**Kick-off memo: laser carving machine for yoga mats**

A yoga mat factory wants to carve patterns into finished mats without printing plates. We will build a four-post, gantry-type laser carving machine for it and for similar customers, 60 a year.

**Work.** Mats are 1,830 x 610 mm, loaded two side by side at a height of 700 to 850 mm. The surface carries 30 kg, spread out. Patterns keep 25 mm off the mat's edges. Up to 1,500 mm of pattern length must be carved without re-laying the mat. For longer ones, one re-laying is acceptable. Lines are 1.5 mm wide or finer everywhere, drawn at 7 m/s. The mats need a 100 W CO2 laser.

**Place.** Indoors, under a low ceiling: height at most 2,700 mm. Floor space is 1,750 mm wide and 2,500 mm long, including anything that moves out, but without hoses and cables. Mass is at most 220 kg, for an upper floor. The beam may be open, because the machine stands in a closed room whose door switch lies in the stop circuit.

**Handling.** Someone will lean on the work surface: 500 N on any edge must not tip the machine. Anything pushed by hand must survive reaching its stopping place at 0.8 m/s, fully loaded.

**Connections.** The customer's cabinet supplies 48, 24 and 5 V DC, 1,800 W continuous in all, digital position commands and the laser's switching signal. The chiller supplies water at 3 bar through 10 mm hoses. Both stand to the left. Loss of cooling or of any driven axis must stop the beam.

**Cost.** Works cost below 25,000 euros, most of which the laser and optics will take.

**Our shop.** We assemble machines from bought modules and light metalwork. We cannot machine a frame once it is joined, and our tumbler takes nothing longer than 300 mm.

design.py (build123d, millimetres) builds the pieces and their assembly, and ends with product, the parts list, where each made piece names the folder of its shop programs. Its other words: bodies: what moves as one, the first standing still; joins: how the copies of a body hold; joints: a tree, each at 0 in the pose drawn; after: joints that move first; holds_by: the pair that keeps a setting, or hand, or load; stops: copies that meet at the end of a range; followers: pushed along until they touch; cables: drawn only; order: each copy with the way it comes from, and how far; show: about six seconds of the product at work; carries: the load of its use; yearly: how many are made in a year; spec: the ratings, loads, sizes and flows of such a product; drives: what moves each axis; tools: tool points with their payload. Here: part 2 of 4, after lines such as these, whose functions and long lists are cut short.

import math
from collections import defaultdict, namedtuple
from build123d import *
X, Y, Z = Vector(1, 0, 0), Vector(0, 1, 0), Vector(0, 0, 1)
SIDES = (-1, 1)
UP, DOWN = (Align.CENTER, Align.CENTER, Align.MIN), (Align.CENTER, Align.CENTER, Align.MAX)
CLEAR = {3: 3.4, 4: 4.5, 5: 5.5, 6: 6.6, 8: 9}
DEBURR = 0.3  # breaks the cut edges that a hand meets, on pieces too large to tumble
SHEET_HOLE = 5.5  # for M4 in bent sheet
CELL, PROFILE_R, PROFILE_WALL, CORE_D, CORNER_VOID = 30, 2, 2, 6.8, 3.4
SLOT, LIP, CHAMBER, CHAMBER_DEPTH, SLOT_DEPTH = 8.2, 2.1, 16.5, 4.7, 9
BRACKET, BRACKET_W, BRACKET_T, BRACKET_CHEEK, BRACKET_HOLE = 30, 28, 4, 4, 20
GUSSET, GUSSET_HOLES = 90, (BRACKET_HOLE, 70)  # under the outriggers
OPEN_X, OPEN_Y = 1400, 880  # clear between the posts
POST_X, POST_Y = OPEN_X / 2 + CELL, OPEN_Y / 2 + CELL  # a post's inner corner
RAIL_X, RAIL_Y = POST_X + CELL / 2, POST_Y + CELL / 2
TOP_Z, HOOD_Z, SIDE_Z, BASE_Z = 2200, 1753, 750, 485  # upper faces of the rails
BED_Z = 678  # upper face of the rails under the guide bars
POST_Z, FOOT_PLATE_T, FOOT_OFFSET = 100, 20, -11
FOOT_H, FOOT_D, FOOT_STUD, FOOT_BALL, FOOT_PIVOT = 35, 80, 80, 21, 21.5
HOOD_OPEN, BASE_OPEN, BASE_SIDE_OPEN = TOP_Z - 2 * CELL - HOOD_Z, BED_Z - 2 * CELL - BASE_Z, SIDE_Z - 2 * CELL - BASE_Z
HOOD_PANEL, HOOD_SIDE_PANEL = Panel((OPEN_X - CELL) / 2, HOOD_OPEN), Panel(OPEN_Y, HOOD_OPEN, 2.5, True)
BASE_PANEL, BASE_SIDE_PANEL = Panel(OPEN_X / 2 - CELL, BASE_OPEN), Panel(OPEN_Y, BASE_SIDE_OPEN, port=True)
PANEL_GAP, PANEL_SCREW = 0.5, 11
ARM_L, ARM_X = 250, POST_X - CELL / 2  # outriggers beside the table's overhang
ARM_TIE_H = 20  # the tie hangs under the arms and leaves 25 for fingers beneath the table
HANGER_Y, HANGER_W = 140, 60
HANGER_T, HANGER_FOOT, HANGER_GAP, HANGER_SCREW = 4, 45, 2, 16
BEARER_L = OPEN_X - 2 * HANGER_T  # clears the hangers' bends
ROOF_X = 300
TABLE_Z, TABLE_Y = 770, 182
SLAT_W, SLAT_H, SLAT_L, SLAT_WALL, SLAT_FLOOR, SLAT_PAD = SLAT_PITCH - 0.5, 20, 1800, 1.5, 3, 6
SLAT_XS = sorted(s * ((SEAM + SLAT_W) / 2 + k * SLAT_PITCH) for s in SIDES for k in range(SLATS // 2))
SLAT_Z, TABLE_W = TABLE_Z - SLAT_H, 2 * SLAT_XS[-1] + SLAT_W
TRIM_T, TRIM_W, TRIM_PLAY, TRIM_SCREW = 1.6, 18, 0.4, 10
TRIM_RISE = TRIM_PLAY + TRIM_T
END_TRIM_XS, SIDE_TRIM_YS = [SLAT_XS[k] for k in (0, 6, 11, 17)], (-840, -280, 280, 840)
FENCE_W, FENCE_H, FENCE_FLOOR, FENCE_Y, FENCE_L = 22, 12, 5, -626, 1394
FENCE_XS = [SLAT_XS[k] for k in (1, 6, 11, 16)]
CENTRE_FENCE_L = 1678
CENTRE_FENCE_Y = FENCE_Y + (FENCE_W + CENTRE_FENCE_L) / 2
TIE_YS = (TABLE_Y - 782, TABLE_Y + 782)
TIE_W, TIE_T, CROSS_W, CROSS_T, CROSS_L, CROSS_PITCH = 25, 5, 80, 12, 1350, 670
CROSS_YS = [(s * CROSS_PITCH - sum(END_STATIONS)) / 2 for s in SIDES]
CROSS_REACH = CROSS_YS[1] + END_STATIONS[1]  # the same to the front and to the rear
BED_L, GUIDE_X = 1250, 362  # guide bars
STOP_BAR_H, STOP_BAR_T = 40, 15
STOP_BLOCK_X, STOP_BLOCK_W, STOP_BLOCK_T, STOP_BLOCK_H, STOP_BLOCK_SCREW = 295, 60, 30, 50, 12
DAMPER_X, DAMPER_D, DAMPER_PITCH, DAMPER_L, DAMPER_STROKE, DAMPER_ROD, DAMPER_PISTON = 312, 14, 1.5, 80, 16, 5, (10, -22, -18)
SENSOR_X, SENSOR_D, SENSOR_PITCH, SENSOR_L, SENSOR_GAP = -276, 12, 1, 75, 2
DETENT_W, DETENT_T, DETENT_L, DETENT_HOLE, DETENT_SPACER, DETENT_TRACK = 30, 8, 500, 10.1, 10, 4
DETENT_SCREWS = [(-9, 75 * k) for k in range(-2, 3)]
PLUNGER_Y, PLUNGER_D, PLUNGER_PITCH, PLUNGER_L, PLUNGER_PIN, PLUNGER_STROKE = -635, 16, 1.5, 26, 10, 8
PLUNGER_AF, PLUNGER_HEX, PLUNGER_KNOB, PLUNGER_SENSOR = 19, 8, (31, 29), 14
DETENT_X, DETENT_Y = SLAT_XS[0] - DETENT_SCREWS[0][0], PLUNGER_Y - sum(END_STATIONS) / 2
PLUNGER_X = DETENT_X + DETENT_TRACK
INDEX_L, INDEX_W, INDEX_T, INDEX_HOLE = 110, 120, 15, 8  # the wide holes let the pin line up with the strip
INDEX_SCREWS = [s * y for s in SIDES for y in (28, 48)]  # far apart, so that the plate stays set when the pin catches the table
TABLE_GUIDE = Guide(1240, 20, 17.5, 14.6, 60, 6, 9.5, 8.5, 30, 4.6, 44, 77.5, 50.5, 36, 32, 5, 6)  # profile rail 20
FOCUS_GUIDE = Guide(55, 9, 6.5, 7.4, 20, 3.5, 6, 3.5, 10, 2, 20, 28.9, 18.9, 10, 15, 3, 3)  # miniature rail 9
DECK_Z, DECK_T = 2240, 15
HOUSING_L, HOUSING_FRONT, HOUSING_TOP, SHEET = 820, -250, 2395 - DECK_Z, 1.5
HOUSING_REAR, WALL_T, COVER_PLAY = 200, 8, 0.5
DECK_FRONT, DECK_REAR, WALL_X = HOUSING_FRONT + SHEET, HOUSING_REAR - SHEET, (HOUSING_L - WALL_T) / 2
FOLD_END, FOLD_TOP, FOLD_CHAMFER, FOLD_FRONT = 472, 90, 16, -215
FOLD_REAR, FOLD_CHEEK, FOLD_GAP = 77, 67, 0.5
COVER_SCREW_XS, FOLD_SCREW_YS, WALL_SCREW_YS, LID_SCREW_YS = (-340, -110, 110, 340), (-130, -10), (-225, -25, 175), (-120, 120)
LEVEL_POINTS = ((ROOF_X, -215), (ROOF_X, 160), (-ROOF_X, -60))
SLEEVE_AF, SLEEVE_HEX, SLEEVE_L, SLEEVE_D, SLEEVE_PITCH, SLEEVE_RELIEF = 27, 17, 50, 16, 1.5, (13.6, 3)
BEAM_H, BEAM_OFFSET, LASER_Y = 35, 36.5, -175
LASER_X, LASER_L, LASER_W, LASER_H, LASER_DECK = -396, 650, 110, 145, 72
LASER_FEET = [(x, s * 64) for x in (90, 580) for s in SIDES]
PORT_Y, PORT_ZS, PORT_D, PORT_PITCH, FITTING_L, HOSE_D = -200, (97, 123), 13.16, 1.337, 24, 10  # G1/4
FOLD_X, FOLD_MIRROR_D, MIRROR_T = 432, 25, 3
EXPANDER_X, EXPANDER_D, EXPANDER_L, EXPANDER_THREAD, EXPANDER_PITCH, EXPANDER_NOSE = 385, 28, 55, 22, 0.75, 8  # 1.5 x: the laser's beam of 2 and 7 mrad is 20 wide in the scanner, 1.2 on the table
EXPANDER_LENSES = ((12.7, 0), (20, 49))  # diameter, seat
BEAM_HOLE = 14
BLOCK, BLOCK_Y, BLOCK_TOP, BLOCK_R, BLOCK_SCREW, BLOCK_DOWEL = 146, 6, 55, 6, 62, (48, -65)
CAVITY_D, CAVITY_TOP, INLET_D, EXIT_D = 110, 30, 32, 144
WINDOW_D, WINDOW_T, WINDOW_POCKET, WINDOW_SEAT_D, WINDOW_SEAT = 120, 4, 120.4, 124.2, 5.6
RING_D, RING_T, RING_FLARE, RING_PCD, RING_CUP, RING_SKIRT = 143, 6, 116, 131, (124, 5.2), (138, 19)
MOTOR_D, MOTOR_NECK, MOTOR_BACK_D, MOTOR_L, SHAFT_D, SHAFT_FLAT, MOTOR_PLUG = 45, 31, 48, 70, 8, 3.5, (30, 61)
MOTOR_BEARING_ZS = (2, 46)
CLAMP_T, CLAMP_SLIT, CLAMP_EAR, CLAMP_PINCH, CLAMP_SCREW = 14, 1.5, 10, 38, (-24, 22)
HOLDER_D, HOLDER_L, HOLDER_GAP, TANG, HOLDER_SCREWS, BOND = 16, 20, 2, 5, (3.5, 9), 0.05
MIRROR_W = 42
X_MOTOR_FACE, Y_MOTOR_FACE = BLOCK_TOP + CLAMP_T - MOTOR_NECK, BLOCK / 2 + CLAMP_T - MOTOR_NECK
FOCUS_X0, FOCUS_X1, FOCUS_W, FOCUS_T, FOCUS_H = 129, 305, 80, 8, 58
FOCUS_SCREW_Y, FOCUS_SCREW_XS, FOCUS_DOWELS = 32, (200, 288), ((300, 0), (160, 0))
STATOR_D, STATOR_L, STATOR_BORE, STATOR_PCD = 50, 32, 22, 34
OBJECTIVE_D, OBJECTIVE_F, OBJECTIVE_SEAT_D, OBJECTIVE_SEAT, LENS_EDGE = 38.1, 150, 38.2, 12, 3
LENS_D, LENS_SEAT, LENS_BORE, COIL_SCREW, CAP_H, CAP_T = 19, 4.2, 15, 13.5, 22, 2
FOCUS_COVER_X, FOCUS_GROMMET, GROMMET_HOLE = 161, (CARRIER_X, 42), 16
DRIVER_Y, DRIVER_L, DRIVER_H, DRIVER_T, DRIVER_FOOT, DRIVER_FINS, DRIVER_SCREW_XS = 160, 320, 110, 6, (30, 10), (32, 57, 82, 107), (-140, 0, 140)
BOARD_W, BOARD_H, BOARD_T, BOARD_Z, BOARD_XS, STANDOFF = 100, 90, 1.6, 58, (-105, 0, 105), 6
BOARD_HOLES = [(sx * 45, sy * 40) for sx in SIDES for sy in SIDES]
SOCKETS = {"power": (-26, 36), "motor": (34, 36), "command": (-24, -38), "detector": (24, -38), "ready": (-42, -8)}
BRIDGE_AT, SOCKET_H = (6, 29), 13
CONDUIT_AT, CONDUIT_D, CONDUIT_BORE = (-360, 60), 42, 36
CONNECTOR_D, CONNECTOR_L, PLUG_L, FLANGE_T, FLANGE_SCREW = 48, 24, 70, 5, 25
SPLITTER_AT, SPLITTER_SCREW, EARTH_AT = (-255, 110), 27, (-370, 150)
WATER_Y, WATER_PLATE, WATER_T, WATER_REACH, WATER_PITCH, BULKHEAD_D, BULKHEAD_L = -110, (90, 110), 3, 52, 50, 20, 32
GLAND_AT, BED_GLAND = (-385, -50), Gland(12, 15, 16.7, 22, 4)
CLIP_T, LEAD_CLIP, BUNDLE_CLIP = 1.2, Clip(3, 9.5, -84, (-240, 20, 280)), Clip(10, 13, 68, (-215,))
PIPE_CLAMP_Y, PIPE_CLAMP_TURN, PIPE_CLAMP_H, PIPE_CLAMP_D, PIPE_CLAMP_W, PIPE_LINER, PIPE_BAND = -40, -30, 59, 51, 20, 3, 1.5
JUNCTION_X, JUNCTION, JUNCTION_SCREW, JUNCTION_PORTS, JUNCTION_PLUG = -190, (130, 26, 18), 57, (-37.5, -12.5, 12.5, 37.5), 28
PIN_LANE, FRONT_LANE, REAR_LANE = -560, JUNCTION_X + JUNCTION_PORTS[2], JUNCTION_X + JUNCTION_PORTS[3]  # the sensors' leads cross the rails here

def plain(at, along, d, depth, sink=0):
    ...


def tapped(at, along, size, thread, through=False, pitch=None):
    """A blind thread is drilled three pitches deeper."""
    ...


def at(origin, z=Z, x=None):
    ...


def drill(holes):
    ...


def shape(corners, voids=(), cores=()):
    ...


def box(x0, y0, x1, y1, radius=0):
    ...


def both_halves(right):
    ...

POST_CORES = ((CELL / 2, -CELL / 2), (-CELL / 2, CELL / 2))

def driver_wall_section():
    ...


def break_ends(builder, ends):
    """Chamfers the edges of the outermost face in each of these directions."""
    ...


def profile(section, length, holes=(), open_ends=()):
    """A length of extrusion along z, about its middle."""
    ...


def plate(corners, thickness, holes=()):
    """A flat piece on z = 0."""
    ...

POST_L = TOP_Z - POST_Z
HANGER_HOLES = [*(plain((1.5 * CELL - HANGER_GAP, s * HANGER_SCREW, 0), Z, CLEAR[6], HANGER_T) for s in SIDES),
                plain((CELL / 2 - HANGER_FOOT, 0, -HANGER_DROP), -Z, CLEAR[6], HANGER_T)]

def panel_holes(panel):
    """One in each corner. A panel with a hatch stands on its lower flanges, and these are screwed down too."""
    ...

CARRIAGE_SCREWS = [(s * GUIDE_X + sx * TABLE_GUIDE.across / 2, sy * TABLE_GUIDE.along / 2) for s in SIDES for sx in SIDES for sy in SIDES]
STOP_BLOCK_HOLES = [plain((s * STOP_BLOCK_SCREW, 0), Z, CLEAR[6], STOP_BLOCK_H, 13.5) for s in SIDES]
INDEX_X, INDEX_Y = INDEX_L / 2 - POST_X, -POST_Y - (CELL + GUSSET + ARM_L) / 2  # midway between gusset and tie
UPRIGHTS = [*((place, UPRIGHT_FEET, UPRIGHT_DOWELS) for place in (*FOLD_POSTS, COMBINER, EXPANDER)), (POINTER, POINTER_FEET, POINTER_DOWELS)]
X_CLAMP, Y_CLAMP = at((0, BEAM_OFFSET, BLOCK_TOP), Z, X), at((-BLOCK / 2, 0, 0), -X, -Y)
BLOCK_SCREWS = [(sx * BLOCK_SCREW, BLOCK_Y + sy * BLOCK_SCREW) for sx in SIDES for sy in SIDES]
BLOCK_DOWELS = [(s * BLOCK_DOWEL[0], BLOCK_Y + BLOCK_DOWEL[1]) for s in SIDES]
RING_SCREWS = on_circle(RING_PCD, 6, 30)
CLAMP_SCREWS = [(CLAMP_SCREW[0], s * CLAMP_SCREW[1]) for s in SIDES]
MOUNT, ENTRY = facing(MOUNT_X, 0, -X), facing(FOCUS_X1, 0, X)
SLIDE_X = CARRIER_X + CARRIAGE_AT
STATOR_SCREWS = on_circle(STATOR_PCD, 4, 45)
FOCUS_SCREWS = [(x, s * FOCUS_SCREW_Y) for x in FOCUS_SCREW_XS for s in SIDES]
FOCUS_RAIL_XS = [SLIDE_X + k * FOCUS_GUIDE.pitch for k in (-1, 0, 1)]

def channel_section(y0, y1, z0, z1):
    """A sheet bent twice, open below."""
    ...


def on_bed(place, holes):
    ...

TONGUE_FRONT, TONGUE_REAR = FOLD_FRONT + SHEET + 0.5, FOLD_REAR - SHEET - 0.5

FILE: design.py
DECK_OUTLINE = [(-HOUSING_L / 2, DECK_FRONT, 1), (HOUSING_L / 2, DECK_FRONT, 1), (HOUSING_L / 2, TONGUE_FRONT, 5.5), (FOLD_END - SHEET, TONGUE_FRONT, 3),
                (FOLD_END - SHEET, TONGUE_REAR, 3), (HOUSING_L / 2, TONGUE_REAR, 5.5), (HOUSING_L / 2, DECK_REAR, 1), (-HOUSING_L / 2, DECK_REAR, 1)]
DRIVER_SCREWS, WALL_SCREWS = [(x, DRIVER_Y + DRIVER_FOOT[0] / 2) for x in DRIVER_SCREW_XS], {s: [(s * WALL_X, y) for y in WALL_SCREW_YS] for s in SIDES}
UNDER_SCREWS = [*(p for place, feet, _ in UPRIGHTS for p in on_bed(place, feet)), *DRIVER_SCREWS, *WALL_SCREWS[-1], *WALL_SCREWS[1]]
DOWELS = [*BLOCK_DOWELS, *((x, BEAM_OFFSET + y) for x, y in FOCUS_DOWELS), *(p for place, _, dowels in UPRIGHTS for p in on_bed(place, dowels))]
LASER_SCREWS = [(LASER_X + x, LASER_Y + y) for x, y in LASER_FEET]
FLANGE_SCREWS = [(CONDUIT_AT[0] + sx * FLANGE_SCREW, CONDUIT_AT[1] + sy * FLANGE_SCREW) for sx in SIDES for sy in SIDES]
SPLITTER_SCREWS = [(SPLITTER_AT[0], SPLITTER_AT[1] + s * SPLITTER_SCREW) for s in SIDES]
CLIP_SCREWS = [(x, clip.y - clip.reach) for clip in (LEAD_CLIP, BUNDLE_CLIP) for x in clip.xs]
DECK_BORES = [plain((0, BLOCK_Y), -Z, EXIT_D, DECK_T), plain(CONDUIT_AT, -Z, CONDUIT_BORE, DECK_T)]
DECK_DOWELS = [plain(p, -Z, 3.98, DECK_T) for p in DOWELS]  # press fit
DECK_HOLES = [*(plain(p, -Z, CLEAR[4], DECK_T) for p in UNDER_SCREWS), *(plain(p, -Z, CLEAR[6], DECK_T) for p in BLOCK_SCREWS), tapped(GLAND_AT, -Z, 12, DECK_T, True, 1.5),
              *(tapped(p, -Z, 6, DECK_T, True) for p in LASER_SCREWS), *(tapped(p, -Z, SLEEVE_D, DECK_T, True, SLEEVE_PITCH) for p in LEVEL_POINTS),
              *(tapped(p, -Z, 4, DECK_T, True) for p in (*FLANGE_SCREWS, *SPLITTER_SCREWS, *CLIP_SCREWS, EARTH_AT, *((x, BEAM_OFFSET + y) for x, y in FOCUS_SCREWS)))]
SKIRT_THREADS = [tapped((x, y, -DECK_T / 2), way, 4, 8) for y, way in ((DECK_FRONT, Y), (DECK_REAR, -Y)) for x in COVER_SCREW_XS]
TONGUE_THREADS = [tapped((FOLD_END - SHEET, y, -DECK_T / 2), -X, 4, 8) for y in FOLD_SCREW_YS]
WALL_H = HOUSING_TOP - SHEET
WALL_FRONT, WALL_REAR = DECK_FRONT + COVER_PLAY, DECK_REAR - COVER_PLAY
WALL_OUTLINE = [(WALL_FRONT, 0), (WALL_REAR, 0), (WALL_REAR, WALL_H, 2), (WALL_FRONT, WALL_H, 2)]
WALL_THREADS = [*(tapped((y, 0, WALL_T / 2), Y, 4, 12) for y in WALL_SCREW_YS), *(tapped((y, WALL_H, WALL_T / 2), -Y, 4, 8) for y in LID_SCREW_YS)]
HOSE_WALL_HOLES = [plain((PORT_Y, z), Z, 18, WALL_T) for z in PORT_ZS]
BEAM_WALL_HOLES = [plain((y, BEAM_H), Z, BEAM_HOLE, WALL_T) for y in (LASER_Y, BEAM_OFFSET)]
HOUSING_SECTION = channel_section(HOUSING_FRONT, HOUSING_REAR, -DECK_T, HOUSING_TOP)
HOUSING_HOLES = [*(plain(h.at, -h.along, SHEET_HOLE, SHEET) for h in SKIRT_THREADS), *(plain((s * WALL_X, y, WALL_H), Z, SHEET_HOLE, SHEET) for s in SIDES for y in LID_SCREW_YS)]
FOLD_COVER_HOLES = [plain(h.at, X, SHEET_HOLE, SHEET) for h in TONGUE_THREADS]
FOLD_START, FOLD_NOTCH = HOUSING_L / 2 + FOLD_GAP, 5
FOLD_CHEEK_OUTLINE = [(FOLD_END - 2 * SHEET, FOLD_TOP - FOLD_CHAMFER + 2 * SHEET), (FOLD_END - FOLD_CHAMFER, FOLD_TOP), (FOLD_START, FOLD_TOP),
                      (FOLD_START, 1), (FOLD_START + FOLD_NOTCH, 1), (FOLD_START + FOLD_NOTCH, -DECK_T)]
DRIVER_HOLES = [*(tapped((DRIVER_FOOT[0] / 2, 0, x), Y, 4, DRIVER_FOOT[1], True) for x in DRIVER_SCREW_XS),
                *(tapped((0, BOARD_Z + v, x + u), X, 3, DRIVER_T, True) for x in BOARD_XS for u, v in BOARD_HOLES)]
WATER_OUTLINE = box(-CELL / 2, -WATER_PLATE[1] / 2, WATER_PLATE[0] - CELL / 2, WATER_PLATE[1] / 2, 5)
WATER_HOLES = [plain((x, s * WATER_PITCH / 2), Z, d, WATER_T) for x, d in ((0, CLEAR[6]), (WATER_REACH, BULKHEAD_D + 0.5)) for s in SIDES]


def make_optical_bed():
    with BuildPart() as bed:
        extrude(shape(DECK_OUTLINE), amount=-DECK_T)
        drill(DECK_BORES + DECK_DOWELS + DECK_HOLES + SKIRT_THREADS + TONGUE_THREADS)
    return bed.part


def make_levelling_sleeve():
    """A hollow jack screw, bolted to a roof bearer through its bore."""
    with BuildPart() as sleeve:
        with BuildSketch():
            RegularPolygon(SLEEVE_AF / 2, 6, major_radius=False)
        extrude(amount=SLEEVE_HEX)
        Cylinder(SLEEVE_RELIEF[0] / 2, SLEEVE_L, align=UP)
        with Locations((0, 0, SLEEVE_L)):
            Cylinder(SLEEVE_D / 2, SLEEVE_L - SLEEVE_HEX - SLEEVE_RELIEF[1], align=DOWN)
        chamfer(sleeve.edges().sort_by(Axis.Z)[-1], 1)
        Hole(CLEAR[6] / 2)
    return sleeve.part


def make_hose_end_wall():
    return plate(WALL_OUTLINE, WALL_T, WALL_THREADS + HOSE_WALL_HOLES)


def make_beam_end_wall():
    return plate(WALL_OUTLINE, WALL_T, WALL_THREADS + BEAM_WALL_HOLES)


def make_housing_cover():
    """Its edges are broken at both ends and along both skirts."""
    with BuildPart() as cover:
        extrude(Plane.YZ * shape(HOUSING_SECTION), amount=HOUSING_L / 2, both=True)
        chamfer(cover.edges().filter_by(Axis.X).group_by(Axis.Z)[0], DEBURR)
        break_ends(cover, [-X, X])
        drill(HOUSING_HOLES)
    return cover.part


def make_fold_cover():
    """One sheet: an end wall with two cheeks, and a roof bent over between them."""
    t, mitre = SHEET, SHEET * math.tan(math.radians(22.5))
    root = FOLD_END - 2 * t
    roof = [(FOLD_END, FOLD_CHEEK + t), (FOLD_END, FOLD_TOP - FOLD_CHAMFER, 2 * t), (FOLD_END - FOLD_CHAMFER, FOLD_TOP, 2 * t), (FOLD_START, FOLD_TOP), (FOLD_START, FOLD_TOP - t),
            (FOLD_END - FOLD_CHAMFER - mitre, FOLD_TOP - t, t), (FOLD_END - t, FOLD_TOP - FOLD_CHAMFER - mitre, t), (FOLD_END - t, FOLD_CHEEK + t)]
    middle, wide = (FOLD_FRONT + FOLD_REAR) / 2, FOLD_REAR - FOLD_FRONT
    with BuildPart() as cover:
        with Locations((root, middle, -DECK_T)):
            with Locations((0, -wide / 2 + 2 * t), (0, wide / 2 - 2 * t)):
                Cylinder(2 * t, FOLD_CHEEK + DECK_T, align=UP)
                Cylinder(t, FOLD_CHEEK + DECK_T, align=UP, mode=Mode.SUBTRACT)
            Box(4 * t, wide - 4 * t, FOLD_TOP, align=UP, mode=Mode.SUBTRACT)
            Box(2 * t, wide, FOLD_TOP, align=(Align.MAX, Align.CENTER, Align.MIN), mode=Mode.SUBTRACT)
        with Locations((FOLD_END - t / 2, middle, -DECK_T)):
            Box(t, wide - 4 * t, FOLD_CHEEK + DECK_T + t, align=UP)
        extrude(Plane.XZ.offset(-middle) * shape(roof), amount=wide / 2 - t - FOLD_GAP, both=True)
        for y in (FOLD_FRONT + t, FOLD_REAR):
            extrude(Plane.XZ.offset(-y) * shape([*FOLD_CHEEK_OUTLINE, (root, -DECK_T)]), amount=t)
        cheeks = cover.faces().sort_by(Axis.Y)
        chamfer([edge for cheek in (cheeks[0], cheeks[-1]) for edge in cheek.edges() if edge.center().Z > FOLD_TOP - FOLD_CHAMFER], DEBURR)
        break_ends(cover, [-Z])
        drill(FOLD_COVER_HOLES)
    return cover.part


def make_driver_wall():
    return profile(driver_wall_section(), DRIVER_L, DRIVER_HOLES)


def make_servo_board():
    with BuildPart() as board:
        Box(BOARD_W, BOARD_H, BOARD_T, align=UP)
        with Locations(*BOARD_HOLES):
            Hole(1.6)
        for name, poles in (("power", 2), ("motor", 3)):  # JST VH headers
            with Locations(SOCKETS[name]), GridLocations(3.96, 0, poles, 1):
                Hole(0.85)
    return board.part


def make_water_plate():
    return plate(WATER_OUTLINE, WATER_T, WATER_HOLES)


# ======== Bought parts, modelled simply

def turned(*steps, bore=0):
    """Cylinders (diameter, from, to) on the z axis."""
    with BuildPart() as part:
        for d, z0, z1 in steps:
            with Locations((0, 0, z0)):
                Cylinder(d / 2, z1 - z0, align=UP)
        if bore:
            Hole(bore / 2)
    return part.part


def hexagon(flats, z=0):
    with BuildSketch(Plane.XY.offset(z)) as sketch:
        RegularPolygon(flats / 2, 6, major_radius=False)
    return sketch.sketch


def screw(d, length, head, key):
    """A shank under a head given as (radius, z) corners from the shank upward."""
    top = head[-1][1]
    with BuildPart() as part:
        revolve(Plane.XZ * shape([(0, -length), (0.39 * d, -length), (d / 2, 0.11 * d - length), *head, (0, top)]), axis=Axis.Z)
        extrude(hexagon(key, top), amount=-0.4 * d, mode=Mode.SUBTRACT)
    return part.part


def make_cap_screw(d, length):  # ISO 4762
    head, key = {3: (5.5, 2.5), 4: (7, 3), 5: (8.5, 4), 6: (10, 5), 8: (13, 6)}[d]
    return screw(d, length, [(d / 2, 0), (head / 2, 0), (head / 2, d)], key)


def make_button_screw(d, length):  # ISO 7380
    head, key = {4: (7.6, 2.5), 6: (10.5, 4)}[d]
    return screw(d, length, [(d / 2, 0), (head / 2, 0), (head / 2, 0.1 * d), (0.41 * head, 0.36 * d), (0.25 * head, 0.55 * d)], key)


def make_countersunk_screw(d, length):  # ISO 10642
    return screw(d, length, [(d / 2, -0.62 * d), (1.12 * d, 0)], {4: 2.5, 5: 3, 6: 4, 8: 5}[d])


def make_set_screw(d, length):  # ISO 4026
    return screw(d, length, [(d / 2, 0)], d / 2)


def make_tapping_screw():
    return screw(2.9, 6.5, [(1.45, 0), (2.8, 0), (2.8, 1.2), (1.8, 2.2)], 2)


def make_nut(d, flats, high):
    with BuildPart() as nut:
        extrude(hexagon(flats), amount=high)
        Hole(d / 2)
    return nut.part


def make_standoff():
    with BuildPart() as standoff:
        extrude(hexagon(5.5), amount=STANDOFF)
        Cylinder(1.5, 6, align=DOWN)
        drill([plain((0, 0, STANDOFF), -Z, 3, 4.5)])
    return standoff.part


def make_hammer_nut(d, sprung=False):
    """For slot 8. A sprung one has a leaf that bears on the slot's floor, so that it stays where it is put."""
    floor = LIP - SLOT_DEPTH
    with BuildPart() as nut:
        extrude(Plane.YZ * shape(both_halves([(6.2, -4.2), (8, -2.4), (8, 0), (3.9, 0), (3.9, 1.6)])), amount=3.9, both=True)
        Hole(d / 2)
        for s in SIDES if sprung else ():
            extrude(Plane.XZ * shape([(s * 3.9, -3), (s * 7, floor), (s * 6.6, floor), (s * 3.9, -3.5)]), amount=2.5, both=True)
    return nut.part


def make_o_ring(bore, cord):
    with BuildPart() as ring:
        Torus((bore + cord) / 2, cord / 2)
    return ring.part


def make_ball(d, z=0):
    with BuildPart() as ball:
        with Locations((0, 0, z)):
            Sphere(d / 2)
    return ball.part


def make_corner_bracket():
    """Legs along x and z; each cheek is tapped M4 for a panel."""
    with BuildPart() as bracket:
        extrude(Plane.XZ * shape([(0, 0), (BRACKET, 0), (BRACKET, BRACKET_T), (BRACKET_T, BRACKET), (0, BRACKET)]), amount=BRACKET_W / 2, both=True)
        with Locations((BRACKET_T, 0, BRACKET_T)):
            Box(BRACKET, BRACKET_W - 2 * BRACKET_CHEEK, BRACKET, align=(Align.MIN, Align.CENTER, Align.MIN), mode=Mode.SUBTRACT)
        with BuildSketch(Plane.XY, Plane((0, 0, 0), Z, X)):
            with Locations(((CELL / 2 + BRACKET_HOLE) / 2, 0)):
                SlotCenterToCenter(BRACKET_HOLE - CELL / 2, 6.4)
        extrude(amount=BRACKET_T, mode=Mode.SUBTRACT)
        drill([plain((PANEL_SCREW, -BRACKET_W / 2, PANEL_SCREW), Y, 4, BRACKET_W)])
    return bracket.part


def make_gusset_bracket():
    """Legs along x and z, two screws in each."""
    with BuildPart() as gusset:
        extrude(Plane.XZ * shape([(0, 0), (GUSSET, 0), (GUSSET, BRACKET_T), (BRACKET_T, GUSSET), (0, GUSSET)]), amount=BRACKET_W / 2, both=True)
        with Locations((BRACKET_T, 0, BRACKET_T)):
            Box(GUSSET, BRACKET_W - 2 * BRACKET_CHEEK, GUSSET, align=(Align.MIN, Align.CENTER, Align.MIN), mode=Mode.SUBTRACT)
        drill(plain(leg * far, normal, CLEAR[6], BRACKET_T) for leg, normal in ((X, Z), (Z, X)) for far in GUSSET_HOLES)
    return gusset.part


def make_foot_stud():
    with BuildPart() as stud:
        Cylinder(8, FOOT_STUD, align=UP)
        chamfer(stud.edges().sort_by(Axis.Z)[-1], 1.2)
        extrude(hexagon(24), amount=-9)
        with Locations((0, 0, -FOOT_PIVOT)):
            Sphere(FOOT_BALL / 2)
            Cylinder(0.29 * FOOT_BALL, FOOT_PIVOT, align=UP)
    return stud.part


def make_foot_base():
    """Its socket closes over the stud's ball."""
    top = 0.24 * FOOT_BALL - FOOT_PIVOT
    with BuildPart() as base:
        revolve(Plane.XZ * shape([(0, -FOOT_H), (FOOT_D / 2, -FOOT_H), (FOOT_D / 2, 5.2 - FOOT_H, 2.1), (0.85 * FOOT_BALL, top - 4.2), (0.72 * FOOT_BALL, top), (0, top)]), axis=Axis.Z)
        with Locations((0, 0, -FOOT_PIVOT)):
            Sphere(FOOT_BALL / 2 + 0.1, mode=Mode.SUBTRACT)
    return base.part


def guide_section(g, play=0):
    w, n, h = g.width / 2 + play, g.waist / 2 + play, g.high
    return Plane.YZ * shape(both_halves([(w, -play), (w, 0.45 * h), (n, 0.58 * h), (n, 0.68 * h), (w, 0.8 * h), (w, h + play)]))


def guide_holes(g):
    count = int((g.length - g.head) // g.pitch) + 1
    return [(k - (count - 1) / 2) * g.pitch for k in range(count)]


def make_guide_rail(g):
    with BuildPart() as rail:
        extrude(guide_section(g), amount=g.length / 2, both=True)
        with Locations(*[(x, 0, g.high) for x in guide_holes(g)]):
            CounterBoreHole(g.hole / 2, g.head / 2, g.sink)
    return rail.part


def make_carriage(g):
    with BuildPart() as carriage:
        with Locations((0, 0, g.gap)):
            Box(g.block, g.wide, g.top - g.gap, align=UP)
            Box(g.long, g.wide - 1, 0.95 * (g.top - g.gap), align=UP)  # end caps with wipers
        extrude(guide_section(g, 0.15), amount=g.long, both=True, mode=Mode.SUBTRACT)
        with Locations((0, 0, g.top)), GridLocations(g.along, g.across, 2, 2):
            Hole(g.thread / 2, g.deep)
    return carriage.part


def make_damper_body():
    """Its nose, on z = 0, is the fixed stop."""
    d, low, high = DAMPER_PISTON
    with BuildPart() as body:
        Cylinder(DAMPER_D / 2, DAMPER_L, align=DOWN)
        chamfer(body.edges().filter_by(GeomType.CIRCLE), 1)
        add(turned((DAMPER_ROD + 0.06, high, 0), (d + 0.06, low - DAMPER_STROKE, high)), mode=Mode.SUBTRACT)
        extrude(hexagon(6, -DAMPER_L), amount=5, mode=Mode.SUBTRACT)
    return body.part


def make_damper_rod():
    return turned(DAMPER_PISTON, (DAMPER_ROD, DAMPER_PISTON[2], DAMPER_STROKE))


def make_plunger_body():
    """The hexagon seats on z = 0, and the pin points down."""
    with BuildPart() as body:
        Cylinder(PLUNGER_D / 2, PLUNGER_L, align=DOWN)
        chamfer(body.edges().sort_by(Axis.Z)[0], 0.9)
        extrude(hexagon(PLUNGER_AF), amount=PLUNGER_HEX)
        with Locations(at((0, 0, PLUNGER_HEX / 2), Y)):
            Cylinder(2.5, PLUNGER_SENSOR, align=UP)  # senses that the pin is right out
        Hole(PLUNGER_PIN / 2 + 0.03)
    return body.part


def make_plunger_pin():
    r, low, tip = PLUNGER_PIN / 2, PLUNGER_HEX + 0.3, -PLUNGER_L - PLUNGER_STROKE
    rim, top = PLUNGER_KNOB[0] / 2, low + PLUNGER_KNOB[1]
    with BuildPart() as pin:
        revolve(Plane.XZ * shape([(0, tip), (r - 0.8, tip), (r, tip + 0.8), (r, low), (9.5, low), (9.5, low + 11, 5), (rim, low + 17, 3), (rim, top, 8), (0, top)]), axis=Axis.Z)
    return pin.part


def make_junction_box():
    """Four M8 sockets; their plugs pull out, but are drawn as one with it"""
    with BuildPart() as junction:
        Box(*JUNCTION, align=UP)
        with Locations(*[(x, 0, JUNCTION[2]) for x in JUNCTION_PORTS]):
            Cylinder(5, JUNCTION_PLUG, align=UP)
        drill(plain((s * JUNCTION_SCREW, 0), Z, CLEAR[4], JUNCTION[2]) for s in SIDES)
    return junction.part


def make_grommet(sheet):
    return turned((21, 0, 2), (GROMMET_HOLE, -sheet, 0), (21, -sheet - 2, -sheet), bore=12)


def make_lens(d, bulge):
    """Flat below; a negative bulge is hollow."""
    with BuildPart() as lens:
        with BuildSketch(Plane.XZ):
            with BuildLine():
                TangentArc((0, LENS_EDGE + bulge), (d / 2 - 2.5, LENS_EDGE), tangent=(1, 0))
                Polyline((d / 2 - 2.5, LENS_EDGE), (d / 2, LENS_EDGE), (d / 2, 0), (0, 0), (0, LENS_EDGE + bulge))
            make_face()
        revolve(axis=Axis.Z)
    return lens.part


def make_expander_barrel():
    """Its shoulder lies on z = 0; the beam enters through the threaded nose."""
    (small, first), (large, second) = EXPANDER_LENSES
    with BuildPart() as barrel:
        add(turned((EXPANDER_THREAD, -EXPANDER_NOSE, 0), (EXPANDER_D, 0, EXPANDER_L), bore=small - 2))
        add(turned((small, first, first + 5), (large - 2, first + 5, second), (large, second, EXPANDER_L)), mode=Mode.SUBTRACT)
    return barrel.part


def make_scan_mirror(motor_face, cut):
    """Its face lies on x = 0; the corners are cut away and a tang goes into the holder."""
    half, w = motor_face - HOLDER_GAP - HOLDER_L, MIRROR_W / 2
    outline = both_halves([(HOLDER_D / 2, -half), (w, cut - half), (w, half - cut), (HOLDER_D / 2, half), (HOLDER_D / 2, half + TANG)])
    with BuildPart() as glass:
        extrude(Plane.YZ * shape(outline), amount=-MIRROR_T)
    return glass.part


def make_motor_case():
    """Front face on z = 0: bearing seat, coil room, bearing seat, detector room."""
    r, back = MOTOR_D / 2 - 0.01, MOTOR_BACK_D / 2
    wall = [(7, 0), (r - 0.5, 0), (r, 0.5), (r, MOTOR_NECK), (back, MOTOR_NECK), (back, MOTOR_L - 1), (back - 1, MOTOR_L), (0, MOTOR_L),
            (0, 67), (20, 67), (20, 55), (7, 55), (7, 53), (9.5, 53), (9.5, 45), (15, 45), (15, 9), (9.5, 9), (9.5, 2), (7, 2)]
    with BuildPart() as case:
        revolve(Plane.XZ * shape(wall), axis=Axis.Z)
        with Locations((MOTOR_PLUG[0] - 4, 0, MOTOR_PLUG[1])):
            Box(8, 16, 10)  # keyed socket for coil and detector
    return case.part


def make_motor_rotor():
    with BuildPart() as rotor:
        add(turned((SHAFT_D - 0.02, -14, 0), (SHAFT_D, 0, 62), (10.5, -HOLDER_GAP, 2), (10.5, 8, 46), (14, 10, 44)))  # shaft, shoulders, magnet
        with Locations((SHAFT_FLAT, 0, -HOLDER_GAP)):
            Box(2, SHAFT_D, 14, align=(Align.MIN, Align.CENTER, Align.MAX), mode=Mode.SUBTRACT)
        with Locations(at((0, 0, 57.5), X)):
            Cylinder(1, 15, align=UP)  # overtravel pin
        with Locations((0, 0, 61.5)):
            Box(24, 9, 0.5, align=UP)  # detector vane
    return rotor.part


def make_voice_coil_stator():
    with BuildPart() as stator:
        add(turned((STATOR_D, 0, STATOR_L), bore=STATOR_BORE))
        add(turned((41, 8, STATOR_L), bore=33), mode=Mode.SUBTRACT)  # magnet gap
        drill(plain(p, Z, 3, 7) for p in STATOR_SCREWS)
    return stator.part


def make_voice_coil():
    with BuildPart() as coil:
        add(turned((40, -29, 0), bore=34))
        add(turned((40, -6, 0), bore=LENS_BORE + 1))
        drill(plain((s * COIL_SCREW, 0), -Z, 3, 6) for s in SIDES)
    return coil.part


LASER_BAYS = ((20, 330), (340, 630))  # radio-frequency stage and control stage
LASER_BAY_Y, LASER_LID = (-12, 47), 3
LASER_TERMINALS = {"plus": 115, "minus": 140, "control": 175, "interlock": 60}  # along the rear face
LASER_TERMINAL_Z, LASER_TERMINAL_H = 110, 12


def make_laser_body():
    """A finned extrusion from its water end: gas tube below, drive bays above, a water loop in the front wall."""
    port_y = PORT_Y - LASER_Y
    with BuildPart() as body:
        Box(LASER_L, LASER_W, LASER_H - LASER_LID, align=(Align.MIN, Align.CENTER, Align.MIN))
        with Locations(*[(LASER_L / 2, s * LASER_W / 2, z) for s in SIDES for z in range(18, 70, 10)]):
            Box(LASER_L - 30, 24, 6, mode=Mode.SUBTRACT)
        with Locations(*{(x, 0) for x, _ in LASER_FEET}):
            Box(30, 144, 10, align=UP)
        with Locations((LASER_L / 2, 0, BEAM_H)):
            Box(LASER_L - 30, 60, 43, mode=Mode.SUBTRACT)
        for x0, x1 in LASER_BAYS:
            extrude(Plane.XY.offset(LASER_DECK) * shape(box(x0, LASER_BAY_Y[0], x1, LASER_BAY_Y[1])), amount=LASER_H, mode=Mode.SUBTRACT)
        with Locations(*[at((x, LASER_W / 2, LASER_TERMINAL_Z), Y, X) for x in LASER_TERMINALS.values()]):
            Box(18, 18, LASER_TERMINAL_H, align=UP)
        drill([*(plain(p, Z, CLEAR[6], 10) for p in LASER_FEET), plain((LASER_L, 0, BEAM_H), -X, 10, 15),
               *(plain((0, port_y, z), X, d, depth) for z in PORT_ZS for d, depth in ((PORT_D, 10), (8, LASER_L - 20))),
               plain((LASER_L - 26, port_y, PORT_ZS[0]), Z, 7.5, PORT_ZS[1] - PORT_ZS[0])])
    return body.part


def make_laser_board():
    with BuildPart() as board:
        Box(280, 54, BOARD_T, align=UP)
        with Locations((-90, 0), (0, 0)):
            Box(30, 12, 8, align=UP)  # power transistors
        with Locations((-45, 10), (50, -10), (100, 8)):
            Cylinder(8, 22, align=UP)  # tuning coils
    return board.part


def make_water_fitting():
    with BuildPart() as fitting:
        add(turned((PORT_D, -7, 0), (16.8, 0, FITTING_L - 3), (14, FITTING_L - 3, FITTING_L)))
        extrude(hexagon(17), amount=5.5)
        with Locations((0, 0, FITTING_L)):
            CounterBoreHole(3.75, HOSE_D / 2 + 0.1, 21)
    return fitting.part


def make_bulkhead(body_d):
    """A push-in union through a plate; the flow switch has the stouter body."""
    with BuildPart() as union:
        add(turned((BULKHEAD_D, -BULKHEAD_L / 2, 0), (17, -BULKHEAD_L, BULKHEAD_L)))
        extrude(hexagon(body_d), amount=body_d - 14)
        Hole(4)
    return union.part


def make_base_connector():
    with BuildPart() as socket:
        extrude(shape(box(-32, -32, 32, 32, 6)), amount=FLANGE_T)
        Cylinder(CONNECTOR_D / 2, CONNECTOR_L, align=UP)
        with GridLocations(2 * FLANGE_SCREW, 2 * FLANGE_SCREW, 2, 2):
            Hole(CLEAR[4] / 2)
    return socket.part


def make_conduit_plug():
    with BuildPart() as plug:
        add(turned((CONNECTOR_D + 8, FLANGE_T, 32), (CONDUIT_D + 8, 32, PLUG_L)))  # coupling ring, backshell
        Cylinder(CONNECTOR_D / 2, CONNECTOR_L, align=UP, mode=Mode.SUBTRACT)
    return plug.part


def make_distribution_block():
    with BuildPart() as block:
        Box(30, 42, 36, align=UP)
        Box(14, 2 * SPLITTER_SCREW + 10, 4, align=UP)
        drill(plain((0, s * SPLITTER_SCREW), Z, CLEAR[4], 4) for s in SIDES)
        with Locations((0, 0, 36)), GridLocations(16, 10, 2, 4):
            Hole(2.5, 4)  # clamp screws
    return block.part


def make_socket(width, depth):
    """A keyed board header; its plug pulls out, but is drawn as one with it"""
    with BuildPart() as socket:
        Box(width, depth, 7, align=UP)
        Box(width - 1.5, depth - 1.5, SOCKET_H, align=UP)
        with Locations((0, depth / 2, 4)):
            Box(4, 1.5, 6, align=UP)  # latch
    return socket.part


def make_earth_terminal():
    with BuildPart() as lug:
        Cylinder(4.25, 0.8, align=UP)
        Box(9, 3.4, 0.8, align=(Align.MIN, Align.CENTER, Align.MIN))
        with Locations(at((7.8, 0, 2), X)):
            Cylinder(2.45, 10.5, align=UP)
        Hole(2.15)
    return lug.part


def make_cable_gland(g):
    r, dome = g.thread / 2, g.dome / 2
    with BuildPart() as gland:
        revolve(Plane.XZ * shape([(0, -8), (r, -8), (r, 5.5), (dome, 5.5), (dome, g.high - 6), (r, g.high), (0, g.high)]), axis=Axis.Z)
        extrude(hexagon(g.flats), amount=3.5)
        Hole(g.cable / 2)
    return gland.part


def make_p_clip(clip):
    """The cable runs along y; both legs lie shut under the screw."""
    r = clip.d / 2 + CLIP_T
    with BuildPart() as band:
        with BuildSketch(Plane.XZ):
            Rectangle(clip.reach + 5, 2 * CLIP_T, align=Align.MIN)
            with Locations((0, r)):
                Circle(r)
                Circle(clip.d / 2, mode=Mode.SUBTRACT)
        extrude(amount=5, both=True)
        drill([plain((clip.reach, 0), Z, 4.4, 2 * CLIP_T)])
    return band.part


def make_pipe_clamp():
    """Two half bands about x, drawn together by two screws, on a hexagon pillar with an M6 stud."""
    r = PIPE_CLAMP_D / 2 + PIPE_LINER
    with BuildPart() as clamp:
        extrude(hexagon(17), amount=PIPE_CLAMP_H - r + PIPE_BAND)
        Cylinder(3, 7, align=DOWN)
        with Locations((0, 0, PIPE_CLAMP_H)):
            Box(PIPE_CLAMP_W, 2 * r + 30, 2 * PIPE_BAND)
            with Locations(*[(0, s * (r + 9), PIPE_BAND) for s in SIDES]):
                add(make_cap_screw(5, 12))
        with Locations(at((0, 0, PIPE_CLAMP_H), X)):
            Cylinder(r + PIPE_BAND, PIPE_CLAMP_W)
            Cylinder(r, PIPE_CLAMP_W, mode=Mode.SUBTRACT)
    return clamp.part


def make_pipe_clamp_liner():
    return turned((PIPE_CLAMP_D + 2 * PIPE_LINER, -PIPE_CLAMP_W / 2, PIPE_CLAMP_W / 2), bore=PIPE_CLAMP_D)


# ======== Places, in the order of assembly

PLACES = defaultdict(list)
JOINS = []


def way(vector):
    return [round(v, 4) + 0 for v in Vector(vector).normalized()]

class Group:
    """Pieces that are put together in turn; places and directions are given from the group's origin."""

    def __init__(self, name, origin=Location()):
        self.name, self.origin, self.steps, self.copies = name, origin, [], []

    def direction(self, vector):
        return way((self.origin * Pos(vector)).position - self.origin.position)

    def place(self, piece, place):
        PLACES[piece].append(self.origin * (place if isinstance(place, Location) else Pos(*place)))
        self.copies.append(f"{piece}-{len(PLACES[piece])}")
        return self.copies[-1]

    def unit(self, parts, come=Z, travel=60):
        names = [self.place(piece, place) for piece, place in parts]
        self.steps.append({"put": names, "from": self.direction(come), "travel": travel})
        return names[:]

    def put(self, piece, places, come=Z, travel=60):
        return self.unit([(piece, place) for place in places], come, travel)

    def drive(self, piece, places, travel=None, come=Z):
        """Screws and the like, each along its own axis."""
        by_way = defaultdict(list)
        for place in places:
            by_way[tuple(way((place * Pos(come)).position - place.position))].append(place)
        return [name for axis, some in by_way.items() for name in self.put(piece, some, Vector(axis), travel or float(piece.rpartition("x")[2]) + 5)]

    def mount(self, group, come=Z, travel=60):
        self.steps += [{"group": group.name, "steps": group.steps}, {"put": ["@" + group.name], "from": self.direction(come), "travel": travel}]
        self.copies += group.copies
        return group


class Bar(Group):
    """A slotted profile; its nuts slide in from one end before it is fitted."""

    def __init__(self, piece, centre, axis, across, length):
        super().__init__("")
        self.axis, self.length = axis, length
        self.copy, = self.put(piece, [at(centre, axis, across)])
        self.name = f"{self.copy} with nuts"

    def nut(self, size, point, normal):
        if len(self.steps) == 1:
            self.steps.append({"put": [], "from": way(self.axis), "travel": self.length})
        self.steps[1]["put"].append(self.place("Sprung nut M6" if size == 6 else f"Hammer nut M{size}", at(Vector(point) - normal * LIP, normal, self.axis)))


def lying(piece, centre, axis, length):
    return Bar(piece, centre, axis, Z.cross(axis), length)


machine = Group("machine")


def brace(corners, bracket="Corner bracket", size=BRACKET, holes=(BRACKET_HOLE,)):
    """Brackets at (corner, leg, its bar, other leg, its bar); they come screwed to the first bar. Across a bar the screw stands on the slot."""
    brackets, first_screws, last_screws = defaultdict(list), defaultdict(list), []
    for corner, a, bar_a, b, bar_b in corners:
        brackets[bar_a].append(at(corner, b, a))
        for leg, normal, bar, screws in ((a, b, bar_a, first_screws[bar_a]), (b, a, bar_b, last_screws)):
            for far in holes if abs(leg.dot(bar.axis)) > 0.5 else [CELL / 2]:
                point = Vector(corner) + leg * far
                bar.nut(6, point, normal)
                screws.append(at(point + normal * BRACKET_T, normal))
    for bar, places in brackets.items():
        bar.drive(bracket, places, size + 10)
        bar.drive("Button screw M6x12", first_screws[bar], size + 10)
    machine.drive("Button screw M6x12", last_screws, size + 10)


def erect(bars, corners, come):
    """Each bar is screwed to those that stand, before the next one comes."""
    for k, bar in enumerate(bars):
        machine.mount(bar, come)
        brace([c for c in corners for pair in [{c[2], c[4]}] if bar in pair and pair.isdisjoint(bars[k + 1:])])


# ---- Posts, rails and dividers
posts = {}
for (sx, sy), across in {(-1, -1): X, (1, -1): Y, (1, 1): -X, (-1, 1): -Y}.items():
    posts[sx, sy] = Bar("Post", (sx * POST_X, sy * POST_Y, POST_Z + POST_L / 2), Z, across, POST_L)
    leg = Group(f"leg {len(posts)}", at((sx * POST_X, sy * POST_Y, POST_Z - FOOT_PLATE_T), Z, across))
    leg.mount(posts[sx, sy])
    leg.put("Foot plate", [(0, 0, 0)], -Z)
    leg.drive("Countersunk screw M8x35", [at((*c, 0), -Z) for c in POST_CORES])
    leg.put("Nut M16", [at((FOOT_OFFSET, FOOT_OFFSET, 0), -Z)], -Z)
    leg.unit([(piece, (FOOT_OFFSET, FOOT_OFFSET, FOOT_H + FOOT_PLATE_T - POST_Z)) for piece in ("Foot stud", "Foot base")], -Z)
    machine.mount(leg)

panels, rails = [], {}


def bay(piece, panel, centre, out, along, low, high, first, last):
    """An opening with a bracket in each corner, which its panel is screwed to."""
    for s, upright_bar in zip(SIDES, (first, last)):
        for t, level_bar in zip(SIDES, (low, high)):
            corners.append((centre + along * (s * panel.wide / 2) + Z * (t * panel.high / 2), along * -s, level_bar, Z * -t, upright_bar))
    place = at(centre + out * (BRACKET_W / 2) - Z * (PANEL_GAP * panel.hatch), out, Z.cross(out))
    for hole in panel_holes(panel)[4:]:
        low.nut(4, (place * Pos(hole.at)).position, Z)
    panels.append((piece, panel, place))


for s in SIDES:  # front and rear
    out, middle, ends, corners = Y * s, Y * (s * RAIL_Y), (posts[-1, s], posts[1, s]), []
    low, bed, top = (lying("Long rail", middle + Z * (z - CELL), X, OPEN_X) for z in (BASE_Z, BED_Z, TOP_Z))
    hood = lying("Long bar", middle + Z * (HOOD_Z - CELL / 2), X, OPEN_X)
    base_middle, hood_middle = middle + Z * (BASE_Z + BASE_OPEN / 2), middle + Z * (HOOD_Z + HOOD_OPEN / 2)
    base_divider = Bar("Base divider", base_middle, Z, Y, BASE_OPEN)
    hood_divider = Bar("Hood divider", hood_middle, Z, Y, HOOD_OPEN)
    for t, post in zip(SIDES, ends):
        bay("Base panel", BASE_PANEL, base_middle + X * (t * (OPEN_X - BASE_PANEL[0]) / 2), out, X * t, low, bed, base_divider, post)
        bay("Hood panel", HOOD_PANEL, hood_middle + X * (t * (OPEN_X - HOOD_PANEL[0]) / 2), out, X * t, hood, top, hood_divider, post)
        corners.append((middle + X * (t * OPEN_X / 2) + Z * (HOOD_Z - CELL), X * -t, hood, -Z, post))
    rails["bed", s], rails["top", s] = bed, top
    erect([low, base_divider, bed, top, hood_divider, hood], corners, out)  # a divider sets the height of the rail after it
for s in SIDES:  # left and right
    out, middle, ends, corners = X * s, X * (s * RAIL_X), (posts[s, -1], posts[s, 1]), []
    low, side, top = (lying("Side rail", middle + Z * (z - CELL), Y, OPEN_Y) for z in (BASE_Z, SIDE_Z, TOP_Z))
    hood = lying("Side bar", middle + Z * (HOOD_Z - CELL / 2), Y, OPEN_Y)
    bay("Base side panel", BASE_SIDE_PANEL, middle + Z * (BASE_Z + BASE_SIDE_OPEN / 2), out, Y, low, side, *ends)
    bay("Hood side panel", HOOD_SIDE_PANEL, middle + Z * (HOOD_Z + HOOD_OPEN / 2), out, Y, hood, top, *ends)
    corners += [(middle + Y * (t * OPEN_Y / 2) + Z * (HOOD_Z - CELL), Y * -t, hood, -Z, post) for t, post in zip(SIDES, ends)]
    rails["side", s], rails["side hood", s], rails["side top", s] = side, hood, top
    erect([low, side, top, hood], corners, out)
for s in SIDES:
    rails["roof", s] = machine.mount(lying("Roof bearer", (s * ROOF_X, 0, TOP_Z - CELL), Y, 2 * POST_Y), Z, 80)
    brace([((s * ROOF_X + u * CELL / 2, t * POST_Y, TOP_Z - CELL + s * u * CELL / 2), X * u, rails["top", t], Y * -t, rails["roof", s]) for t in SIDES for u in SIDES])

# ---- Slide bed: bearers on hangers, guide bars and rails
for t in SIDES:
    hangers = [at((s * (OPEN_X / 2 + HANGER_GAP), t * HANGER_Y, SIDE_Z), Z, X * s) for s in SIDES]
    rails["bearer", t] = lying("Bed bearer", (0, t * HANGER_Y, BED_Z - CELL), X, BEARER_L)
    from_below = []
    for s, hanger in zip(SIDES, hangers):
        screws = []
        for hole, bar in zip(HANGER_HOLES, (rails["side", s], rails["side", s], rails["bearer", t])):
            point = (hanger * Pos(hole.at)).position
            bar.nut(6, point, hole.along)
            screws.append(at(point + hole.along * HANGER_T, hole.along))
        from_below.append(screws.pop())
        machine.put("Bed hanger", [hanger], Z, 150)
        machine.drive("Button screw M6x12", screws)
    machine.mount(rails["bearer", t], Z, 150)
    machine.drive("Button screw M6x12", from_below)
guide_bars = [lying("Guide bar", (s * GUIDE_X, 0, BED_Z + CELL / 2), Y, BED_L) for s in SIDES]
for s, bar in zip(SIDES, guide_bars):
    machine.mount(bar)
    brace([((s * GUIDE_X, t * y, BED_Z), Y * -t, bar, -Z, rails[name, t]) for t in SIDES for name, y in (("bed", POST_Y), ("bearer", HANGER_Y - CELL / 2))])
GUIDE_Z = BED_Z + CELL
machine.put("Guide rail", [at((s * GUIDE_X, 0, GUIDE_Z), Z, Y) for s in SIDES])
for s, bar in zip(SIDES, guide_bars):
    for y in guide_holes(TABLE_GUIDE):
        bar.nut(5, (s * GUIDE_X, y, GUIDE_Z), Z)
machine.drive("Cap screw M5x16", [at((s * GUIDE_X, y, GUIDE_Z + TABLE_GUIDE.high - TABLE_GUIDE.sink)) for s in SIDES for y in guide_holes(TABLE_GUIDE)], 60)
JUNCTION_BOX = at((JUNCTION_X, -POST_Y, BED_Z - 1.5 * CELL), Y, X)
machine.put("Junction box", [JUNCTION_BOX], Y)
for s in SIDES:
    rails["bed", -1].nut(4, (JUNCTION_BOX * Pos(s * JUNCTION_SCREW, 0)).position, Y)
machine.drive("Cap screw M4x25", [JUNCTION_BOX * Pos(s * JUNCTION_SCREW, 0, JUNCTION[2]) for s in SIDES])
for x, name, t in ((PIN_LANE, "bed", -1), (FRONT_LANE, "bed", -1), (REAR_LANE, "bearer", -1), (REAR_LANE, "bearer", 1), (REAR_LANE, "bed", 1)):
    point = Vector(x + LEAD_CLIP.reach, t * (RAIL_Y if name == "bed" else HANGER_Y), BED_Z)
    rails[name, t].nut(4, point, Z)
    machine.put("Lead clip", [(x, point.Y, BED_Z)])
    machine.drive("Button screw M4x10", [at(point + Z * (2 * CLIP_T))])

# ---- Sliding table
table = Group("table")
CROSS_Z = SLAT_Z - CROSS_T
for t, y in zip(SIDES, CROSS_YS):
    table.put("Guide carriage", [at((s * GUIDE_X, y, GUIDE_Z), Z, Y) for s in SIDES], Y * t, BED_L / 2)
    cross = Group("front cross bar" if t < 0 else "rear cross bar", Pos(0, y, CROSS_Z))
    cross.put("Cross bar", [(0, 0, 0)])
    for s in SIDES:
        cross.put("Stop block", [(s * STOP_BLOCK_X, 0, -STOP_BLOCK_H)], -Z)
        cross.drive("Countersunk screw M6x60", [at((s * STOP_BLOCK_X + h.at.X, 0, -STOP_BLOCK_H), -Z) for h in STOP_BLOCK_HOLES])
    table.mount(cross)
    table.drive("Countersunk screw M5x16", [at((u, y + v, SLAT_Z - 1)) for u, v in CARRIAGE_SCREWS])
table_top = Group("table top")  # built on a flat fixture
table_top.put("Table slat", [at((x, TABLE_Y, SLAT_Z), Y, -X) for x in SLAT_XS[1:-1]])
table_top.put("Edge slat", [at((x, TABLE_Y, SLAT_Z), Y, -X) for x in (SLAT_XS[0], SLAT_XS[-1])])
table_top.put("Tie strip", [(0, y, SLAT_Z - TIE_T) for y in TIE_YS], -Z, 20)
table_top.drive("Cap screw M4x8", [at((x, y, SLAT_Z + SLAT_FLOOR)) for x in SLAT_XS for y in TIE_YS])
table_top.put("Spacer M4x10", [(DETENT_X + x, DETENT_Y + y, SLAT_Z - DETENT_SPACER) for x, y in DETENT_SCREWS], -Z, 20)
table_top.put("Detent strip", [(DETENT_X, DETENT_Y, SLAT_Z - DETENT_SPACER - DETENT_T)], -Z, 20)
table_top.drive("Cap screw M4x20", [at((DETENT_X + x, DETENT_Y + y, SLAT_Z + SLAT_FLOOR)) for x, y in DETENT_SCREWS])
table_top.put("Hammer nut M4", [at((x, FENCE_Y, TABLE_Z - LIP), Z, Y) for x in FENCE_XS], -Y, 120)
table_top.put("Side trim", [at((s * TABLE_W / 2, TABLE_Y, SLAT_Z), Y * s, X * -s) for s in SIDES], -Y, SLAT_L + 10)
for s in SIDES:
    table_top.put("End trim", [at((0, TABLE_Y + s * SLAT_L / 2, SLAT_Z), X * -s, Y * -s)], Y * s)
trim_screws = [*((x, s * (SLAT_L / 2 - TRIM_SCREW)) for x in END_TRIM_XS for s in SIDES), *((s * (TABLE_W / 2 - TRIM_SCREW), y) for y in SIDE_TRIM_YS for s in SIDES)]
table_top.drive("Tapping screw 2.9x6.5", [at((x, TABLE_Y + y, SLAT_Z - TRIM_T), -Z) for x, y in trim_screws])
table_top.put("Thick washer M5", [(x, FENCE_Y, TABLE_Z) for x in FENCE_XS])  # level with the trim
table_top.put("Front fence", [at((0, FENCE_Y, TABLE_Z + TRIM_RISE), X, Y)])
table_top.drive("Cap screw M4x12", [at((x, FENCE_Y, TABLE_Z + TRIM_RISE + FENCE_FLOOR)) for x in FENCE_XS])
table_top.put("Centre fence", [at((0, CENTRE_FENCE_Y, TABLE_Z), Y, -X)])
table_top.put("Hammer nut M6", [at((0, TABLE_Y, TABLE_Z + FENCE_H - LIP), Z, Y)], Y, CENTRE_FENCE_L)
table_top.drive("Cap screw M4x30", [at((0, y, TABLE_Z + FENCE_FLOOR)) for y in TIE_YS])
table_top.drive("Button screw M6x6", [at((0, TABLE_Y, TABLE_Z + FENCE_H))])  # marks the middle of the table
table.mount(table_top)
table.drive("Cap screw M4x12", [at((x, y, SLAT_Z + SLAT_FLOOR)) for x in SLAT_XS for y in CROSS_YS])
table.drive("Cap screw M4x30", [at((0, y, TABLE_Z + FENCE_FLOOR)) for y in CROSS_YS])
machine.steps += table.steps

# ---- End stops: two dampers and a station sensor in each. The dampers are screwed in until the index pin drops as the blocks meet their noses
DAMPER_Y, DAMPER_Z, STOP_BAR_Y = CROSS_REACH + STOP_BLOCK_T / 2, BED_Z + STOP_BAR_H / 2, BED_L / 2 + STOP_BAR_T
for t in SIDES:
    machine.put("Stop bar", [(0, t * (STOP_BAR_Y - STOP_BAR_T / 2), BED_Z)], Y * t, 400)
    machine.drive("Cap screw M8x35", [at((s * GUIDE_X, t * STOP_BAR_Y, BED_Z + CELL / 2), Y * t) for s in SIDES])
    for s in SIDES:
        damper = at((s * DAMPER_X, t * DAMPER_Y, DAMPER_Z), Y * -t)
        machine.unit([("Damper body", damper), ("Damper rod", damper * Pos(0, 0, -DAMPER_STROKE if t > 0 else 0))], Y * t, 100)  # the table, at its rear station, holds the rear rods in
    machine.drive("Thin nut M14", [at((s * DAMPER_X, t * STOP_BAR_Y, DAMPER_Z), Y * t) for s in SIDES], 30)
    machine.put("Station sensor", [at((SENSOR_X, t * (DAMPER_Y + SENSOR_GAP), DAMPER_Z), Y * t)], Y * t, 100)
    machine.drive("Thin nut M12", [at((SENSOR_X, t * STOP_BAR_Y, DAMPER_Z), Y * t)], 30)

# ---- Outriggers; the left front one carries the index plunger, knob downward
ARM_Y, ARM_Z = POST_Y + CELL, SIDE_Z - CELL
for t in SIDES:
    y = t * (ARM_Y + ARM_L - CELL / 2)
    for s in SIDES:
        arm = rails["arm", s, t] = machine.mount(lying("Outrigger arm", (s * ARM_X, t * (ARM_Y + ARM_L / 2), ARM_Z + CELL / 2), Y * t, ARM_L), X * s)
        brace([((s * ARM_X, t * ARM_Y, ARM_Z), Y * t, arm, -Z, posts[s, t])], "Gusset bracket", GUSSET, GUSSET_HOLES)
        arm.nut(5, (s * ARM_X, y, ARM_Z), -Z)
    machine.put("Outrigger tie", [(0, y, ARM_Z - ARM_TIE_H)], -Z)
    machine.drive("Countersunk screw M5x25", [at((s * ARM_X, y, ARM_Z - ARM_TIE_H + 1), -Z) for s in SIDES])
PLUNGER = at((PLUNGER_X, PLUNGER_Y, ARM_Z - INDEX_T), -Z, Y)
index = Group("index plate with plunger")
index.put("Index plate", [(INDEX_X, INDEX_Y, ARM_Z - INDEX_T)])
index.unit([("Plunger body", PLUNGER), ("Plunger pin", PLUNGER)], -Z)
index.put("Glide collar", [(PLUNGER_X, PLUNGER_Y, ARM_Z)])
machine.mount(index, -Z)
for y in INDEX_SCREWS:
    point = Vector(-ARM_X, INDEX_Y + y, ARM_Z)
    rails["arm", -1, -1].nut(6, point, -Z)
    machine.drive("Washer M6", [at(point - Z * INDEX_T, -Z)], 10)
    machine.drive("Cap screw M6x25", [at(point - Z * (INDEX_T + 1.6), -Z)])

# ---- Scanner, built on a clean bench
DECK = Pos(0, 0, DECK_Z)
scanner = Group("scanner", DECK * Pos(0, 0, BEAM_H))
scanner.put("Scanner block", [(0, 0, 0)])
X_MOTOR, Y_MOTOR = at((0, BEAM_OFFSET, X_MOTOR_FACE), Z, X - Y), at((-Y_MOTOR_FACE, 0, 0), -X, Y - Z)
rotors = {}
for name, place, face, clamp_place, socket_turn in (("X mirror", X_MOTOR, X_MOTOR_FACE, X_CLAMP, 135), ("Y mirror", Y_MOTOR, Y_MOTOR_FACE, Y_CLAMP, -45)):
    motor = Group(f"{name} with motor", scanner.origin * place)
    case, *_, inner_a, inner_b, rotor = motor.unit([
        ("Scan motor case", Rot(0, 0, socket_turn)), ("Scan motor coil", (0, 0, 9)), ("Scan motor detector", (0, 0, 63)), ("Scan motor preload washer", (0, 0, 52)),
        *(("Scan motor bumper", (11.5, s * 5.8, 55)) for s in SIDES),
        *((piece, (0, 0, z)) for piece in ("Scan bearing outer ring", "Scan bearing inner ring") for z in MOTOR_BEARING_ZS), ("Scan motor rotor", (0, 0, 0))])
    holder, = motor.put("Mirror holder", [(0, 0, -HOLDER_GAP)], -Z)
    locks = motor.drive("Set screw M3x4", [at((SHAFT_FLAT + 4, 0, -HOLDER_GAP - z), X) for z in HOLDER_SCREWS])  # with thread lock
    glass, = motor.put(name, [(0, 0, -face)], -Z)
    rotors[name] = [rotor, inner_a, inner_b, holder, *locks, glass]
    clamp, = scanner.drive("Motor clamp", [clamp_place], 20)
    scanner.drive("Cap screw M4x25", [clamp_place * Pos(*p, CLAMP_T) for p in CLAMP_SCREWS])
    scanner.mount(motor, Plane(place).z_dir, 140)
    scanner.drive("Cap screw M4x20", [clamp_place * at((CLAMP_PINCH, CLAMP_EAR, CLAMP_T / 2), Y)])
    JOINS += [[glass, holder, "glue"], [clamp, case, "clamp"]]
cell = Group("window cell", scanner.origin * Pos(0, BLOCK_Y, -BEAM_H))
cell.put("Window ring", [(0, 0, 0)])
cell.put("Exit window", [(0, 0, 0)])
JOINS.append(["Exit window-1", "Window ring-1", "glue"])  # its rim is bedded in silicone
cell.put("Window O-ring", [(0, 0, (WINDOW_SEAT + WINDOW_T) / 2)])
scanner.mount(cell, -Z)
scanner.drive("Cap screw M3x12", [at((x, BLOCK_Y + y, -BEAM_H - RING_T), -Z) for x, y in RING_SCREWS])

# ---- Focus unit; it shakes, so all its screws but the thumb screw get thread lock
focus = Group("focus unit", DECK * Pos(0, BEAM_OFFSET, 0))
focus.put("Focus base", [(0, 0, 0)])
focus.put("Focus rail", [(SLIDE_X, 0, FOCUS_T)])
focus.drive("Cap screw M3x8", [at((x, 0, FOCUS_T + FOCUS_GUIDE.high - FOCUS_GUIDE.sink)) for x in FOCUS_RAIL_XS])
slide = focus.put("Focus carriage", [(SLIDE_X, 0, FOCUS_T)], X)
mount = Group("mount with voice coil", focus.origin)
mount.put("Objective mount", [MOUNT])
